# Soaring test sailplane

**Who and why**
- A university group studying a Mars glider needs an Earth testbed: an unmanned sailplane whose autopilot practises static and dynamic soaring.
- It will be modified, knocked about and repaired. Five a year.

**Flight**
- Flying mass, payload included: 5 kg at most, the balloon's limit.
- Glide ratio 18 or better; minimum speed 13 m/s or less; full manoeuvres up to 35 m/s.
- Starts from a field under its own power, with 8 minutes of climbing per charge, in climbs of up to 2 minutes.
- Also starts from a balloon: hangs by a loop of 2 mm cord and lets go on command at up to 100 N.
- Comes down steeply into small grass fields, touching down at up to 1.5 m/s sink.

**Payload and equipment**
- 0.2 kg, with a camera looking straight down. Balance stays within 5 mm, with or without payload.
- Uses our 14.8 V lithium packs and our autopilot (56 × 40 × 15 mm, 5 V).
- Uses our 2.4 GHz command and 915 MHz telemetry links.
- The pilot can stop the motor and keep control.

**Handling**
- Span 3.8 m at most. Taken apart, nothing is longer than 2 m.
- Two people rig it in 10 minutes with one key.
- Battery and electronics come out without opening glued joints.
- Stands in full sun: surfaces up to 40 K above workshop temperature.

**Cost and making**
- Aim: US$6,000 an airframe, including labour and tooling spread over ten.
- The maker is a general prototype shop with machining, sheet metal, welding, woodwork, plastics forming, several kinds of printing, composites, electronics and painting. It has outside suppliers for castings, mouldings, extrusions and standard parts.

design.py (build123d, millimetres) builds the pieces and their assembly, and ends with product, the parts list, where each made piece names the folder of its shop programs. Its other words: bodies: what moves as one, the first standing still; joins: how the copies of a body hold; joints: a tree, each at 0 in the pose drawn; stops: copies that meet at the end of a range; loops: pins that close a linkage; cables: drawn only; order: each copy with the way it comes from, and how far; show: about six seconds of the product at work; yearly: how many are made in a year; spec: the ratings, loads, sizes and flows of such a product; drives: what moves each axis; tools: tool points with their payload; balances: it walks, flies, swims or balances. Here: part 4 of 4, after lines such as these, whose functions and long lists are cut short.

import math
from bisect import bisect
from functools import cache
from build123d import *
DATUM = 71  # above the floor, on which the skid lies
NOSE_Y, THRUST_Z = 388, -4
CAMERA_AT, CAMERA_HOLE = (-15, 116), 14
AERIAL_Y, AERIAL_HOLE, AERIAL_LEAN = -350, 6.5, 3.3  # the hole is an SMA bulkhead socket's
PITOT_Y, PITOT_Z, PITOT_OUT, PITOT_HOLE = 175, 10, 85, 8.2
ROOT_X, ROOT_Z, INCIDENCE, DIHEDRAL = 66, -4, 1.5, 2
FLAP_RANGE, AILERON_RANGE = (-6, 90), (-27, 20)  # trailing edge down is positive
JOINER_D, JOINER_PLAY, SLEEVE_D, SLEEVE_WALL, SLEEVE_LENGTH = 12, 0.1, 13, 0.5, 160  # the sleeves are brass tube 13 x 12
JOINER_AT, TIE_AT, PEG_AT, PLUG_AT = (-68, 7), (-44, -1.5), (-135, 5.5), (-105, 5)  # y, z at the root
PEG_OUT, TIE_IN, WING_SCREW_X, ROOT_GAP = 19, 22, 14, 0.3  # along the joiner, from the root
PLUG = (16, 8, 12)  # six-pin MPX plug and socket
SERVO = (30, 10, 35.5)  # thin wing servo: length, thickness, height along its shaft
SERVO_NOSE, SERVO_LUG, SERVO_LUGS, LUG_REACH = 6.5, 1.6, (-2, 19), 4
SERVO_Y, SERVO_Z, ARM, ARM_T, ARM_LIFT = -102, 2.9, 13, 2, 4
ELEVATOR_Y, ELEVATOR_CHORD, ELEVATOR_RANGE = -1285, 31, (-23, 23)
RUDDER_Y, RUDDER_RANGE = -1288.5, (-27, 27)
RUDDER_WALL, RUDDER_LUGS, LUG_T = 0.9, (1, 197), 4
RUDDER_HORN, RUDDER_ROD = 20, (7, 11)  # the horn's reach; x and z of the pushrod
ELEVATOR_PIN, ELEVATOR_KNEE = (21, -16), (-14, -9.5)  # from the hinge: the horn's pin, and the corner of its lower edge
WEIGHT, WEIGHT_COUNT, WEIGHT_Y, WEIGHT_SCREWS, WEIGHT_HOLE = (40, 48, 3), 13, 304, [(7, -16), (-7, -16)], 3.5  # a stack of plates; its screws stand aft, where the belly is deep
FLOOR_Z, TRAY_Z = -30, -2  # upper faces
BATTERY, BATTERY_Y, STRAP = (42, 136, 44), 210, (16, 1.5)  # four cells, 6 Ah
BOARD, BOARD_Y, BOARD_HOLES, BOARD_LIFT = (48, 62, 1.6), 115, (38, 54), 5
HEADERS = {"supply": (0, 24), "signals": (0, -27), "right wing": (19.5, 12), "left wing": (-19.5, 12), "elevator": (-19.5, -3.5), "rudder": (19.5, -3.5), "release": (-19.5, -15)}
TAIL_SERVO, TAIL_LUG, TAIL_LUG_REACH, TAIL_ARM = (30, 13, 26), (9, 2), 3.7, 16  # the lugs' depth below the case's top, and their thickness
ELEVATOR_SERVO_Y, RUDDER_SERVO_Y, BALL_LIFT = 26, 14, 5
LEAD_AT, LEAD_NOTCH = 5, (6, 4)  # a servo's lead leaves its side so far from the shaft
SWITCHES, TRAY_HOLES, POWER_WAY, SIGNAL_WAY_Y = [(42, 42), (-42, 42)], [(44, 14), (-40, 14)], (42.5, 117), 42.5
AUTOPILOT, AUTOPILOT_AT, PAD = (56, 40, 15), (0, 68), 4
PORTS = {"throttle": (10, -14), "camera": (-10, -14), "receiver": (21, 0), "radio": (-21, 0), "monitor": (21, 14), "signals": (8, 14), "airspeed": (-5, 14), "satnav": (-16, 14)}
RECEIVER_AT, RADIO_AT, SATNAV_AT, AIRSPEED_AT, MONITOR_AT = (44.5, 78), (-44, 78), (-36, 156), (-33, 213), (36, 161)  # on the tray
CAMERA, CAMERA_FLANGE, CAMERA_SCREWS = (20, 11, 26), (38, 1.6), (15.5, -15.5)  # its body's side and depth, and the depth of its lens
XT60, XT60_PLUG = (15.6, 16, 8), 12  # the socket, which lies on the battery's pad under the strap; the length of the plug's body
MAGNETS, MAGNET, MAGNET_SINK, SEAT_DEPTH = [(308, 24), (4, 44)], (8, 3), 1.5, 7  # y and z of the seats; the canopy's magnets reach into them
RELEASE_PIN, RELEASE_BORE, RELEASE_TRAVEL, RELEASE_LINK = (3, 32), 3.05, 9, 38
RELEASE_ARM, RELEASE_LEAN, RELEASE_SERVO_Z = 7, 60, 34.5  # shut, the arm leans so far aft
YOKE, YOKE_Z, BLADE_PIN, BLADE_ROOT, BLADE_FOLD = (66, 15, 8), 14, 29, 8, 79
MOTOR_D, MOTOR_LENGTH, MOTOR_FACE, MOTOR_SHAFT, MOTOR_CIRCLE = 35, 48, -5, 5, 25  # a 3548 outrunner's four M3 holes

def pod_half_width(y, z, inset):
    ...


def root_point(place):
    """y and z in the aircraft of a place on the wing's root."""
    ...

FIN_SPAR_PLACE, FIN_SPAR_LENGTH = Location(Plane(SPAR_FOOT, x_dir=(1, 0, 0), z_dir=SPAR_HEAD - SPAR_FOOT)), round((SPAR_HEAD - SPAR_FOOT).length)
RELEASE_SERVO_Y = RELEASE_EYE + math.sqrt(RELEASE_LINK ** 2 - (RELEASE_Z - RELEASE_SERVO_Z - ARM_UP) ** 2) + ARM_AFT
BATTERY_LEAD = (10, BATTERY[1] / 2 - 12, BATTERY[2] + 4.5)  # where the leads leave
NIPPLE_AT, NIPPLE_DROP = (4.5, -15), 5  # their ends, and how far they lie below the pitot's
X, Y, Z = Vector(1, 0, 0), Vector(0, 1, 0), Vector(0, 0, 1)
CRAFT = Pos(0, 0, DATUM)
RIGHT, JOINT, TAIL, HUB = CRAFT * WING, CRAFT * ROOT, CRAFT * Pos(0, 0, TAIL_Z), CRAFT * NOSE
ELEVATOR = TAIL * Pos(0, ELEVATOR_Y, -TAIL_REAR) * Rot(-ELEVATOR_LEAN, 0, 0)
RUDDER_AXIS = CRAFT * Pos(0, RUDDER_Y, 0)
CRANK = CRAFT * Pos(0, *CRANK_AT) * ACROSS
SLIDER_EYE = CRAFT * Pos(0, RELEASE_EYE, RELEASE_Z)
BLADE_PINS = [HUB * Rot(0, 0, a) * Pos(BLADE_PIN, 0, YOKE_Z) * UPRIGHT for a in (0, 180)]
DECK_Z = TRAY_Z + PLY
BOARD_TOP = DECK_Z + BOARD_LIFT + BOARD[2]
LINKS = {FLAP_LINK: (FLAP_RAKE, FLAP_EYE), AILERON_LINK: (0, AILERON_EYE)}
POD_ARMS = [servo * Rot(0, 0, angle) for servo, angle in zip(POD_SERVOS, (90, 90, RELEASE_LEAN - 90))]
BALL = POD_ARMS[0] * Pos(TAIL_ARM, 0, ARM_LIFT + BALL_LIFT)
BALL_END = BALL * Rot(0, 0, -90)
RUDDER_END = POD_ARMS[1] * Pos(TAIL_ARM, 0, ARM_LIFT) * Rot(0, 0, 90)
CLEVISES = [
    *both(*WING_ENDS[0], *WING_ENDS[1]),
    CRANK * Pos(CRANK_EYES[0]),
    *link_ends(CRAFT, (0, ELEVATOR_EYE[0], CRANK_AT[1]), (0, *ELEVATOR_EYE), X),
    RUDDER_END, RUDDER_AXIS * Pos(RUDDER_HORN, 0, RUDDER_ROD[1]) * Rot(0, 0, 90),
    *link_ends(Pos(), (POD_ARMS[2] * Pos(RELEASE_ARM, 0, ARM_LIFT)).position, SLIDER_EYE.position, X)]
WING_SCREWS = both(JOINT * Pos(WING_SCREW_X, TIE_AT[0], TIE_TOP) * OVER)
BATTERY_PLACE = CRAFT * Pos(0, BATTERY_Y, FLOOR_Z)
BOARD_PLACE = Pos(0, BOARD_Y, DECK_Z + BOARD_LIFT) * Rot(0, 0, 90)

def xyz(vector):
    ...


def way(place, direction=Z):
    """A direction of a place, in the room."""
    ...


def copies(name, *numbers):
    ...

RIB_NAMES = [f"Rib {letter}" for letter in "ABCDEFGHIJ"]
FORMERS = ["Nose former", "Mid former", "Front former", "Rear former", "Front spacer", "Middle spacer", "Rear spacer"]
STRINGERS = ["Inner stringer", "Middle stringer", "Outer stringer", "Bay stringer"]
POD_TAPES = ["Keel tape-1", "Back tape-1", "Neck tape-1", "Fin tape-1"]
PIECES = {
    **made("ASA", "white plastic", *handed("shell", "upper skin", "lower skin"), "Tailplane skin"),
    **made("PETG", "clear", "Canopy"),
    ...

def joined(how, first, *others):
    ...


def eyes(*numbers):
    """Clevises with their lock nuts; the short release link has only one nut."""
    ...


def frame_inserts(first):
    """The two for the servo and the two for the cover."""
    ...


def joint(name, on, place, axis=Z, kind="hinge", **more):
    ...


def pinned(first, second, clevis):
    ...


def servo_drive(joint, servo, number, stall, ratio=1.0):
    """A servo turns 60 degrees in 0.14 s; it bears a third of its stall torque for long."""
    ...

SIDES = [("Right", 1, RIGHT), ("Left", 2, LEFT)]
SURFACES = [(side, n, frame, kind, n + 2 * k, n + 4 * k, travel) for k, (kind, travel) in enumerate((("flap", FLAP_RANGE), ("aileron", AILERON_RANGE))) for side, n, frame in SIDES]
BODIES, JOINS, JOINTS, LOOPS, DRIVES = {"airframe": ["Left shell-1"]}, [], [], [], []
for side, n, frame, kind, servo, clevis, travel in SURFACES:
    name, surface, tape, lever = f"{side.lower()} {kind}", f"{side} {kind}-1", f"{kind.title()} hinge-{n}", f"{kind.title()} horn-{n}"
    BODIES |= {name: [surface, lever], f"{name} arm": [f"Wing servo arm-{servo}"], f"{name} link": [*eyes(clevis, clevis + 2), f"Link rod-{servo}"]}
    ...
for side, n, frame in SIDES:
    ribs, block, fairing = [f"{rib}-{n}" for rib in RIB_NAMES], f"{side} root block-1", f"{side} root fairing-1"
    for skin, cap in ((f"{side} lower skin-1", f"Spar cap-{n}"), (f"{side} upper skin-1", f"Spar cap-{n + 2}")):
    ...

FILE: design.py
JOINS += [
    *joined("glue", "Left shell-1", "Right shell-1", "Pitot-1"),
    *joined("glue", "Servo tray-1", "Nose former-1", "Mid former-1", "Front former-1", *copies("Pronged nut", 1, 2, 3, 4), *copies("Pod servo nut", 1, 2, 3, 4)),
    *joined("glue", "Floor-1", "Nose former-1", "Mid former-1", "Front former-1", "Rear former-1", *copies("Pronged nut", 5, 6, 7, 8)),
    *joined("glue", "Keel-1", "Floor-1", "Mid former-1", "Front former-1", "Keel tape-1"),
    *joined("glue", "Torque tube-1", *[f"{name}-1" for name in FORMERS[4:]], "Fin foot-1", *copies("Rod guide", 1, 2, 3, 4)),
    *joined("glue", "Fin spar-1", "Fin foot-1", "Tail saddle-1"),
    *joined("glue", "Front former-1", "Pronged nut-9"),
    # These units stick by double-sided foam tape, and are peeled off to be changed
    *joined("glue", "Servo tray-1", "Receiver-1", "Telemetry radio-1", "Satnav unit-1", "Airspeed sensor-1", "Current monitor-1"),
    *joined("glue", "Floor-1", "Motor controller-1", "Servo regulator-1"),
    *joined("glue", "Autopilot pad-1", "Deck-1", "Autopilot-1"),
    *joined("tie", "Battery strap-1", "Battery-1", "Battery socket-1"),  # the strap closes by hook and loop
    *joined("glue", "Battery-1", "Battery ribbon-1", "Plug pad-1"),
    *joined("press", "Battery plug-1", "Battery socket-1"),  # the plug holds by its sprung contacts, and is pulled by hand
    *joined("glue", "Release mount-1", "Rear former-1", "Release cup-1"),
    *joined("glue", "Release frame-1", "Release block-1", "Magnet-2"),
    *joined("press", "Release frame-1", *copies("Release insert", 1, 2)),
    *joined("glue", "Release slider-1", "Release pin-1"),
    *joined("glue", "Magnet seat-1", "Nose former-1", "Magnet-1"),
    *joined("glue", "Front canopy lug-1", "Canopy-1", "Magnet-3"),
    *joined("glue", "Rear canopy lug-1", "Canopy-1", "Magnet-4"),
    *joined("glue", "Tailplane skin-1", "Tailplane skin-2", "Elevator hinge-1"),
    *joined("glue", "Tailplane spar-1", "Tailplane block-1", *copies("Tailplane rib", 1, 2)),
    *joined("glue", "Tailplane web-1", "Tailplane block-1", *copies("Tailplane rib", 1, 2)),
    *joined("press", "Tail saddle-1", *copies("Saddle insert", 1, 2)),
    *joined("glue", "Elevator-1", "Elevator hinge-1", "Elevator horn-1"),
    *joined("glue", "Fin post-1", "Crank pin-1"),
    *joined("glue", "Crank-1", "Crank bush-1"),
    *joined("glue", "Elevator pushrod-1", *copies("Link rod", 5, 6)),
    *joined("glue", "Elevator link tube-1", *copies("Link rod", 7, 8)),
    *joined("glue", "Rudder pushrod-1", "Link rod-9", "Rudder wire-1"),
    *joined("glue", "Rudder-1", "Rudder horn-1"),
    *joined("glue", "Rudder-1", "Rudder hinge rod-1"),  # a drop of silicone at each end, which a push breaks
    *joined("glue", "Propeller adapter-1", "Drive pin-1")]

BODIES |= {
    "elevator": ["Elevator-1", "Elevator horn-1"],
    "elevator arm": ["Pod servo arm-1", "Link ball-1", "Ball screw-1", "Ball nut-1"],
    "elevator rod": ["Ball link-1", "Lock nut-15", "Elevator pushrod-1", *copies("Link rod", 5, 6), *eyes(9)],
    "crank": ["Crank-1", "Crank bush-1"],
    "elevator link": ["Elevator link tube-1", *copies("Link rod", 7, 8), *eyes(10, 11)],
    "rudder": ["Rudder-1", "Rudder horn-1", "Rudder hinge rod-1"],
    "rudder arm": ["Pod servo arm-2"],
    "rudder rod": ["Rudder pushrod-1", "Rudder wire-1", "Link rod-9", *eyes(12, 13)],
    "release": ["Release slider-1", "Release pin-1"],
    "release arm": ["Release servo arm-1"],
    "release link": ["Release rod-1", *eyes(14, 15)],
    "propeller": ["Motor rotor-1", "Propeller adapter-1", "Set screw-1", "Drive pin-1", "Yoke-1", "Propeller nut-1", "Spinner-1", "Spinner screw-1", *copies("Blade screw", 1, 2), *copies("Blade nut", 1, 2)],
    "canopy": ["Canopy-1", "Front canopy lug-1", "Rear canopy lug-1", *copies("Magnet", 3, 4)],
    "right blade": ["Blade-1"],
    "left blade": ["Blade-2"]}

BLADES_OPEN = {"right blade": BLADE_FOLD, "left blade": BLADE_FOLD}
JOINTS += [
    joint("elevator", "airframe", ELEVATOR, X, range=list(ELEVATOR_RANGE), flexes="Elevator hinge-1"),
    joint("elevator arm", "airframe", POD_ARMS[0]),
    joint("elevator rod", "elevator arm", BALL, kind="ball"),
    joint("crank", "airframe", CRANK),
    joint("elevator link", "crank", CLEVISES[9]),
    joint("rudder", "airframe", RUDDER_AXIS * Pos(0, 0, RUDDER_LUGS[0]), range=list(RUDDER_RANGE)),
    joint("rudder arm", "airframe", POD_ARMS[1]),
    joint("rudder rod", "rudder arm", RUDDER_END),
    joint("release", "airframe", SLIDER_EYE, Y, "slide", range=[0, RELEASE_TRAVEL]),
    joint("release arm", "airframe", POD_ARMS[2]),
    joint("release link", "release arm", CLEVISES[13]),
    joint("canopy", "airframe", CRAFT * Pos(0, *MAGNETS[1]), Z, "slide", range=[0, 60], loose=True),  # it sticks by two pairs of magnets, which pull with about 11 N each
    joint("propeller", "airframe", HUB, after=BLADES_OPEN),
    *[joint(name, "propeller", place, range=[0, BLADE_FOLD], holds_by="load") for name, place in zip(BLADES_OPEN, BLADE_PINS)]]  # spin throws them open, the airstream folds them
LOOPS += [pinned("elevator rod", "crank", 9), pinned("elevator link", "elevator", 11), pinned("rudder rod", "rudder", 13), pinned("release link", "release", 15)]
DRIVES += [
    servo_drive("elevator", "Pod servo", 1, 0.55, ELEVATOR_PIN[0] / TAIL_ARM),
    servo_drive("rudder", "Pod servo", 2, 0.55, RUDDER_HORN / TAIL_ARM),
    {"joint": "release", "by": ["Pod servo-3", "Release servo arm-1"], "rated": 26, "peak": 78, "speed": 52},  # the pin needs 19 N under the aircraft's weight, 39 N under twice that
    {"joint": "propeller", "by": ["Motor stator-1", "Motor rotor-1"], "rated": 0.4, "peak": 0.6, "speed": 42000}]
STOPS = [{"joint": "release", "at": at, "between": ["Release slider-1", other]} for at, other in ((0, "Release block-1"), (RELEASE_TRAVEL, "Release frame-1"))]
STOPS += [{"joint": name, "at": at, "between": [f"Blade-{n}", "Yoke-1"]} for n, name in enumerate(BLADES_OPEN, 1) for at in (0, BLADE_FOLD)]


# ---------------------------------------------------------------- order of assembly

def put(names, direction=None, travel=30, **more):
    step = {"put": [names] if isinstance(names, str) else names, **more}
    return step if direction is None else {**step, "from": xyz(direction), "travel": travel}


def group(name, *steps):
    return {"group": name, "steps": list(steps)}


def screwed_on(clevis):
    """Lock nut and clevis come along their rod."""
    return [put(copy, way(CLEVISES[clevis - 1], -X), 12) for copy in eyes(clevis)[::-1]]


def rod_into(rod, end, lock_nut):
    return [put(rod, way(end, X), 12), put(f"Lock nut-{lock_nut}", way(end, X), 22)]


def short_link(name, first, rod, second):
    return group(name, put(f"Clevis-{first}"), *rod_into(rod, CLEVISES[first - 1], first), *screwed_on(second))


def wing_steps(side, n, frame):
    sign = 1 if n == 1 else -1
    up, aft, out, inboard = Vector(way(frame)), way(frame, -Y), way(frame, sign * X), -sign * X
    steps = [
        put(f"{side} lower skin-1"), put(f"{side} wing tape-1", path=[xyz(Vector(aft) * 15), xyz(up * 30)]), put(f"Spar cap-{n}", up), put(f"{side} root block-1", up, 40), put(f"Wing insert-{n}", way(WING_SCREWS[n - 1]), 25),
        put([f"{name}-{n}" for name in ("Spar web", *STRINGERS[:3])], up, 40), put([f"{rib}-{n}" for rib in RIB_NAMES], up, 40),
        put(f"@{side.lower()} flap frame", up), put(f"@{side.lower()} aileron frame", up), put([f"Spar cap-{n + 2}", f"Bay stringer-{n}"], up),
        put(f"Flap web-{n}", up), put(f"Aileron web-{n}", up), put(f"{side} wing tip-1", up), put(f"{side} upper skin-1", up), put(f"Root rib-{n}", -Vector(out), 10),
        put(f"Wing sleeve-{n}", inboard, SLEEVE_LENGTH + 5), put([f"Incidence peg-{n}", f"Wing plug-{n}"], inboard)]
    groups = []
    for _, _, _, kind, servo, clevis, _ in SURFACES[n - 1::2]:
        name, screws = f"{side.lower()} {kind} link", (clevis, clevis + 2)
        groups += [short_link(name, clevis, f"Link rod-{servo}", clevis + 2), group(f"{side.lower()} {kind} frame", put(f"Servo frame-{servo}"), put(frame_inserts(clevis), -up, 10))]
        link = [put(f"@{name}", -up)]
        cover = [put(f"{side} {kind} cover-1", -up), put(copies("Cover screw", *screws), -up, 15)]
        steps += [put(f"{side} {kind}-1", aft), put(f"{kind.title()} hinge-{n}", -up, 20), put(f"{kind.title()} horn-{n}", -up, 20),
                  put([f"Wing servo-{servo}", f"Wing servo arm-{servo}"], -up), put(copies("Wing servo screw", *screws), -up, 20), *(link + cover if kind == "flap" else cover + link)]
    return [*groups, group(f"{side.lower()} wing", *steps)]


def pod_servo_steps(n, arm, direction):
    return [put([f"Pod servo-{n}", arm], direction), put(copies("Pod servo screw", 2 * n - 1, 2 * n), direction, 25)]


ORDER = [
    *[step for side in SIDES for step in wing_steps(*side)],
    group("tailplane frame", put("Tailplane spar-1"), put("Tailplane block-1", X, 340), put("Tailplane rib-1", X, 170), put("Tailplane rib-2", -X, 170)),
    group("tailplane", put("Tailplane skin-1"), put("Tailplane tape-1", path=[[0, -15, 0], [0, 0, 20]]), put("@tailplane frame", Z), put("Tailplane web-1", Z), put("Tailplane tip-1", X, 15), put("Tailplane tip-2", -X, 15),
          put("Tailplane skin-2", Z), put("Elevator-1", -Y), put("Elevator hinge-1", -Z), put("Elevator horn-1", way(ELEVATOR, -Z), 20)),
    short_link("release link", 14, "Release rod-1", 15),
    group("release", put("Release frame-1"), put("Magnet-2", Z), put(copies("Release insert", 1, 2), -X, 10), put("Release block-1", -Y, 15), put("Release slider-1", Z), put("Release pin-1", -Y, 40),
          *pod_servo_steps(3, "Release servo arm-1", -X), put("@release link", Z, 20)),
    group("release mount", put("Rear former-1"), put("Release mount-1", Y, 10), put("Release cup-1", Z)),
    group("crutch", put("Servo tray-1"), put(copies("Pronged nut", 1, 2, 3, 4) + copies("Pod servo nut", 1, 2, 3, 4) + copies("Switch", 1, 2), -Z), put(copies("Switch nut", 1, 2), Z, 20),
          *pod_servo_steps(1, "Pod servo arm-1", Z), *pod_servo_steps(2, "Pod servo arm-2", Z), put("Mid former-1", -Z, 10), put("Floor-1", -Y, 200), put("Nose former-1", Y),
          put(copies("Pronged nut", 5, 6, 7, 8), -Z, 10), put("Keel-1", path=[[0, -5, 0], [0, 0, -20]]), put("Front former-1", -Y, 110), put("Pronged nut-9", -Y, 10), put("@release mount", -Y, 10),
          put(["Ball link-1", "Link ball-1"], Z, 10), put("Ball screw-1", Z, 15), put("Ball nut-1", path=[[0, 0, -5], [0, 16, 0], [0, 0, 30]]), *rod_into("Link rod-5", BALL_END, 15),
          put("Clevis-12", -Y, 10), *rod_into("Link rod-9", RUDDER_END, 12)),
    group("boom", put("Torque tube-1"), put("Rod guide-2", Y, 260), put("Rod guide-3", -Y, 280), put("Rod guide-1", Y, 15), put("Rod guide-4", -Y, 15),
          put("Middle spacer-1", Y, 260), put("Front spacer-1", Y, 15), put("Rear spacer-1", -Y, 280), put("Fin foot-1", -Y, 50),
          put("Fin spar-1", way(FIN_SPAR_PLACE), 35), put("Tail saddle-1", way(FIN_SPAR_PLACE), 25)),
    group("elevator link", put("Elevator link tube-1"), put("Link rod-7", -Z, 20), put("Link rod-8", Z, 20), *screwed_on(10), *screwed_on(11)),
    group("crank", put("Crank-1"), put("Crank bush-1", -X, 10), put("Clevis-9", Y, 10), *rod_into("Link rod-6", CLEVISES[8], 9), put("@elevator link", Z, 15)),
    group("fin post", put("Fin post-1"), put("@crank", Y, 40), put("Crank pin-1", X, 15)),
    group("rudder", put("Rudder-1"), put("Rudder horn-1", X, 15)),
    group("propeller", put("Yoke-1"), put("Blade-1", X, 20), put("Blade-2", -X, 20),
          *[put(f"{name}-{n}", way(place, sign * Z), 25) for name, sign in (("Blade screw", 1), ("Blade nut", -1)) for n, place in enumerate(BLADE_PINS, 1)]),
    group("deck", put("Deck-1"), put([*copies("Board spacer", 1, 2, 3, 4), "Autopilot pad-1"], Z), put(["Servo board-1", "Autopilot-1"], Z),
          put(copies("Board screw", 1, 2, 3, 4), Z, 20), put(copies("Board nut", 1, 2, 3, 4), -Z, 10)),
    group("canopy", put("Canopy-1"), put(["Front canopy lug-1", "Rear canopy lug-1"], -Z), put(copies("Magnet", 3, 4), -Z, 10)),
    group("nose weight", put("Nose weight-1"), *[put(f"Nose weight-{n}", Z, 10) for n in range(2, WEIGHT_COUNT + 1)]),
    group("battery", put("Battery-1"), put(["Battery ribbon-1", "Plug pad-1"], Z, 50)),
    group("right shell", put("Right shell-1"), put(["Right keel strip-1", "Right back strip-1"], -X, 50)),

    put("Left shell-1"), put(["Left keel strip-1", "Left back strip-1"], X, 50), put(POD_TAPES, X), put("Pitot-1", -X), put("@crutch", X, 80), put("@boom", X, 50),
    put(["Motor bulkhead-1", "Magnet seat-1"], X, 50), put(["Magnet-1", *copies("Saddle insert", 1, 2)], Z, 25),
    put(["Elevator pushrod-1", "Rudder pushrod-1"], -Y, 1300), put("Rudder wire-1", -Y, 160), put("@fin post", -Y, 90),
    put("@right shell", X, 80), put(["Skid-1", "Tail skid-1"], -Z), put("Aerial-1", Z), *screwed_on(13),
    put("@rudder", -Y), put("Rudder hinge rod-1", Z, 220),
    put("@tailplane", Z), put(copies("Tailplane screw", 1, 2), Z),
    put("Right root fairing-1", X), put("Left root fairing-1", -X), put(["Centre sleeve-1", "Wing tie-1"], X, 170), put("Wing socket-1", X, 20), put("Wing socket-2", -X, 20),

    # The fuselage is now closed. The tail servos unscrew from above once their links are unhooked, and the crank stays in the bonded fin.
    # What follows goes in through the canopy's opening or from outside, and comes out the same way.
    put(["Motor stator-1", "Motor rotor-1"], path=[[0, -160, 0], [0, 0, 80]]), put(copies("Motor screw", 1, 2, 3, 4), Y, 15),
    put("Propeller adapter-1", Y, 20), put("Set screw-1", way(HUB, -Y), 20), put("Drive pin-1", Y, 25), put("@propeller", Y, 160), put("Propeller nut-1", Y, 20), put("Spinner-1", Y, 35), put("Spinner screw-1", Y, 20),
    put("@nose weight", path=[[0, -100, 0], [0, 0, 100]]), put(copies("Weight screw", 1, 2), Z, 60),
    put("@release", path=[[0, 130, 0], [0, 0, 60]]), put("Release screw-1", Y, 15),
    put(["Camera-1", "Servo regulator-1"], Z, 120), put(copies("Camera screw", 1, 2), Z, 100), put("Motor controller-1", path=[[-11, 0, 1], [0, 0, 100]]),
    *[put(f"{name}-1", path=[[math.copysign(22, -x), 0, 1], [0, 0, 60]])
      for name, (x, _) in (("Receiver", RECEIVER_AT), ("Telemetry radio", RADIO_AT), ("Satnav unit", SATNAV_AT), ("Airspeed sensor", AIRSPEED_AT), ("Current monitor", MONITOR_AT))],
    put("@deck", Z, 70), put(copies("Deck screw", 1, 2, 3, 4), Z, 60),
    put("@battery", Z, 100), put("Battery socket-1", Z, 40), put("Battery plug-1", path=[[0, 8, 0], [0, 0, 40]]), put("Battery strap-1", in_place="threaded"),
    put("Joiner-1", X, 300), put("@right wing", X, 170), put("@left wing", -X, 170), put(copies("Wing screw", 1, 2), way(WING_SCREWS[0]), 25),
    put("@canopy", Z, 50)]


# ---------------------------------------------------------------- cables

POWER, SERVO_LEAD, SENSOR_LEAD = ["red", "black"], ["red", "brown", "orange"], ["red", "black", "dark grey", "grey"]


def wires(d, colours, *corners, frame=CRAFT):
    """Wires of diameter d side by side, along straight runs between corners that are rounded to three diameters on the inner wire."""
    points = [Vector(corner) for corner in corners]
    runs = [(b - a).normalized() for a, b in zip(points, points[1:])]
    spread, side = 0.52 * d / math.sin(math.pi / len(colours)) if len(colours) > 1 else 0, Plane((0, 0, 0), z_dir=runs[0]).x_dir
    through = [(points[0], runs[0], side)]
    for corner, before, after in zip(points[1:], runs, runs[1:]):
        angle = before.get_angle(after)
        reach = (3.1 * d + spread) * max(math.tan(math.radians(angle) / 2), 0.4)
        turned = side.rotate(Axis((0, 0, 0), before.cross(after)), angle) if angle > 0.01 else side
        through += [(corner - before * reach, before, side), (corner + after * reach, after, turned)]
        side = turned
    through.append((points[-1], runs[-1], side))
    return [{"d": d, "finish": f"{colour} rubber",
             "through": [["airframe", xyz((frame * Pos(point + side.rotate(Axis((0, 0, 0), run), 360 * k / len(colours)) * spread)).position), way(frame, run)] for point, run, side in through]}
            for k, colour in enumerate(colours)]


def from_board(header, rise):
    x, y, _ = (BOARD_PLACE * Pos(HEADERS[header])).position
    return (x, y, BOARD_TOP), (x, y, rise)


def port(name):
    x, y = PORTS[name]
    return AUTOPILOT_AT[0] + x, AUTOPILOT_AT[1] + y, DECK_Z + PAD + AUTOPILOT[2] - 3


def from_port(name, rise):
    return port(name), (*port(name)[:2], rise)


def from_switch(number):
    x, y = SWITCHES[number]
    return [(x, y + ahead, TRAY_Z - 16) for ahead in (0.4, 8)]


def down_the_side(*corners):
    """y and z of a way through the tray's right slot."""
    return [(POWER_WAY[0], y, z) for y, z in corners]


def arch(start, height, end):
    return start, (*start[:2], height), (*end[:2], height), end


def phase(k, colour):
    """From the controller past the battery, the nose weight and the motor's bell; k is -1, 0 or 1."""
    x, z = 28.2 + 3.7 * k, 3.5 * k - 12
    return wires(3.4, [colour], (x, 130, -26), (x, 146, -26), (x, 185, z), (26.5, 225, z), (26.5, 312, z), (23, 352, z + 6), (20.2, NOSE_Y + MOTOR_FACE - 5, THRUST_Z + 3.5 * k))


def wing_cables(side, n, frame):
    sign, (y, z) = 1 if n == 1 else -1, root_point(PLUG_AT)
    to_socket = [(34, 60, 33), (43, 10, 29), (39, -24, 12), (39, -80, 12), (38, y, z), (ROOT_X - ROOT_GAP - PLUG[2], y, z)]
    to_flap = [(12.15, -107, 4.6), (40, -107, 4.6), (160, -98, 2), (200, -98, 2), (330, -103, 1.5), (342, -103, 1.5)]
    to_aileron = [(12.15, -103, 4.6), (40, -103, 4.6), (160, -89, 2), (430, -89, 2), (540, -98, 2), (700, -100, 2), (800, -107, 1.5), (812, -107, 1.5)]
    leads = [[*run, (link - 48, -110, 1), (link - ARM_LIFT - SERVO[2], -110, 1)] for run, link in zip((to_flap, to_aileron), LINKS)]
    return [*wires(1.1, 2 * SERVO_LEAD, *from_board(f"{side.lower()} wing", 35), *[(sign * px, py, pz) for px, py, pz in to_socket]),
            *[wire for lead in leads for wire in wires(1.1, SERVO_LEAD, *[(sign * px, py, pz) for px, py, pz in lead], frame=frame)]]


PITOT_NIPPLE = 9 - pod_half_width(PITOT_Y, PITOT_Z, 0)
LEAD_X, LEAD_Y, LEAD_Z = BATTERY_LEAD
ELEVATOR_LEAD_Y, RUDDER_LEAD_Y = ELEVATOR_SERVO_Y - LEAD_AT, RUDDER_SERVO_Y + LEAD_AT
HARNESS = [
    wires(4, POWER, (LEAD_X, LEAD_Y, 0), (LEAD_X, LEAD_Y - 10, 0), (0, LEAD_Y - 26, PAD), (0, XT60[1] / 2 + XT60_PLUG, PAD), frame=BATTERY_PLACE * Pos(0, 0, LEAD_Z)),  # battery to its plug
    wires(4, POWER, (0, BATTERY_Y - XT60[1] / 2, FLOOR_Z + LEAD_Z + PAD), (0, 178, 23), (32, 170, 25), (32, 170, 8)),  # socket to monitor
    wires(4, POWER, *down_the_side((146, 3), (129, 3), (92, -26), (52, -26)), (13.2, 52, -26), (13.2, 70, -26)),  # monitor to controller
    wires(1.8, POWER, (35, 146, 6), (35, 122, 6), *down_the_side((105, 6), (105, -8.5)), (-12, 88, -12), (-12, 88, -20)),  # monitor to servo regulator
    *[phase(k, colour) for k, colour in zip((-1, 0, 1), ("black", "red", "yellow"))],
    wires(1.2, POWER, *from_switch(0), (30, 64, -16), (30, 75, -16), (30, 75, -22)),  # arming switch
    wires(1.2, POWER, *from_switch(1), (-20, 56, -14), (-20, 66, -14), (-20, 66, -20)),  # servo rail switch
    wires(2.4, POWER, *from_board("supply", 28), (-41.5, BOARD_Y, 25), (-POWER_WAY[0], BOARD_Y, -25), (-34, 88, -25), (-25, 88, -25)),
    wires(0.8, 7 * ["grey"] + ["black"], *from_board("signals", 29), *from_port("signals", 29)[::-1]),
    wires(1.1, SERVO_LEAD, *from_board("elevator", 31), (-37, ELEVATOR_LEAD_Y, 24), (-37, ELEVATOR_LEAD_Y, -15), (-22.5, ELEVATOR_LEAD_Y, -15)),
    wires(1.1, SERVO_LEAD, *from_board("rudder", 24), (34, 92, 22), (41, RUDDER_LEAD_Y, 24), (41, RUDDER_LEAD_Y, -15), (29.5, RUDDER_LEAD_Y, -15)),
    wires(1.1, SERVO_LEAD, *from_board("release", 38), (-26, 30, RELEASE_SERVO_Z), (-26, RELEASE_SERVO_Y + SERVO_NOSE, RELEASE_SERVO_Z)),
    *[wing_cables(*side) for side in SIDES],
    wires(1, SENSOR_LEAD, *from_port("monitor", 26), (34, 105, 26), (MONITOR_AT[0], 157, 22), (MONITOR_AT[0], 157, 5)),
    wires(0.8, ["white", "black"], *from_port("throttle", 25), (8, SIGNAL_WAY_Y, 25), (8, SIGNAL_WAY_Y, -14), (16, 75, -14), (16, 75, -22)),
    wires(0.8, SENSOR_LEAD, *from_port("camera", 25), (-4, SIGNAL_WAY_Y, 25), (-4, SIGNAL_WAY_Y, -9), (*CAMERA_AT, -9), (*CAMERA_AT, FLOOR_Z + CAMERA_FLANGE[1])),
    wires(0.8, SERVO_LEAD, *arch(port("receiver"), 23, (RECEIVER_AT[0], RECEIVER_AT[1] + 12, 13))),
    wires(0.8, SENSOR_LEAD, *arch(port("radio"), 23, (RADIO_AT[0], RADIO_AT[1] + 12, 15))),
    wires(0.8, SENSOR_LEAD, *from_port("satnav", 26), (-19, 125, 26), (SATNAV_AT[0] + 3, SATNAV_AT[1] - 9, 18), (SATNAV_AT[0] + 3, SATNAV_AT[1] - 9, 0)),
    wires(0.8, SENSOR_LEAD, *from_port("airspeed", 29), (-15, 120, 29), (-29, 140, 24), (AIRSPEED_AT[0], AIRSPEED_AT[1] + 4, 19), (AIRSPEED_AT[0], AIRSPEED_AT[1] + 4, 7)),
    wires(1.8, ["black"], (-42, 56, 12), (-42, 52, 12), (-31, 46, 12), (-27, 25, 8), (-27, -30, 8), (-27, -55, 11), (-27, -82, 11), (-22, -112, -10), (-20, -165, -10), (-10, -290, 30),
          (0, -325, 36.5), (0, AERIAL_Y + 3.5, 36.5)),  # coaxial cable to the aerial
    *[wires(3, ["grey"], (PITOT_NIPPLE, PITOT_Y, z), (AIRSPEED_AT[0] + NIPPLE_AT[0], PITOT_Y, z), (AIRSPEED_AT[0] + NIPPLE_AT[0], AIRSPEED_AT[1] + NIPPLE_AT[1], z - NIPPLE_DROP))
      for z in (PITOT_Z - 2, PITOT_Z + 2)]]


def surfaces(flap=0, ailerons=(0, 0), **others):
    return {"right flap": flap, "left flap": flap, "right aileron": ailerons[0], "left aileron": ailerons[1], **others}


product = {
    "name": "Mars soaring test sailplane",
    "yearly": 5,
    "pieces": PIECES,
    "bodies": BODIES,
    "joins": JOINS,
    "joints": JOINTS,
    "loops": LOOPS,
    "stops": STOPS,
    "drives": DRIVES,
    "tools": [{"on": "Camera-1", "at": [*CAMERA_AT, DATUM + FLOOR_Z - CAMERA[2]], "payload_kg": 0.2}],
    "balances": True,  # it flies; on the ground it lies on its two skids and one wing tip
    # Battery rail: 14.8 V from the four-cell pack, 60 A, through the XT60 plug and the fused current monitor.
    # Motor: the propeller holds it to 7000 rpm, 0.43 N m and 26 A (32 A on a fresh pack), from the 60 A controller over three phase leads.
    #   The arming switch, on the right, cuts it and brakes the propeller; with that switch on, the autopilot still keeps it stopped until the canopy is on and the pilot arms it by radio.
    # Servo rail: 6 V, 12 A from the servo regulator, switched on the left, to the servo board, which has a resettable fuse for each branch.
    #   Flap and aileron servos, 1.7 A each: a six-core cable to each wing socket, and a three-core lead from the plug to each servo.
    #   Elevator, rudder and release servos, 1.7 A each: a three-core lead each. Every servo has its own driver and potentiometer.
    # Avionics rail: 5 V, 3 A from the current monitor to the autopilot, which feeds receiver, radio, satnav unit, airspeed sensor and camera, each by its own lead.
    # Signals: an eight-core cable from the autopilot to the servo board, a throttle lead to the controller, a coaxial cable from the radio to the aerial.
    # Wires: 3.3 mm2 from the battery to the controller, 2 mm2 to the motor, 1 mm2 on the servo rail and 0.25 mm2 to each servo.
    # Leads end in keyed plugs at the boards and units, a wing servo's in its well and the motor's in bullets beside the battery; these plugs and the cable ties are not drawn
    "cables": [wire for lead in HARNESS for wire in lead],
    "order": ORDER,
    "show": [
        {"move": {"release": RELEASE_TRAVEL, "elevator": -20}, "seconds": 0.6},
        {"move": surfaces(ailerons=AILERON_RANGE, rudder=25, elevator=0), "seconds": 0.8},
        {"move": surfaces(ailerons=AILERON_RANGE[::-1], rudder=-25, elevator=20), "seconds": 1},
        {"move": surfaces(rudder=0, elevator=0, **BLADES_OPEN), "seconds": 0.6},
        {"move": {"propeller": 720}, "seconds": 1.2, "steady": True},
        {"move": surfaces(flap=80, elevator=8, **dict.fromkeys(BLADES_OPEN, 0)), "seconds": 1},
        {"move": surfaces(elevator=0, release=0), "seconds": 0.8}],
    # The release bears twice the weight on the balloon's line, and the tail its servos' stall torque.
    "spec": {"grams": 5000, "size": [3430, None, None], "volts": 14.8,
             "loads": [{"on": "Release pin-1", "newtons": 100, "way": [0, 0, 1]}, {"joint": "rudder", "newton_metres": 0.69}, {"joint": "elevator", "newton_metres": 0.72}]},
}
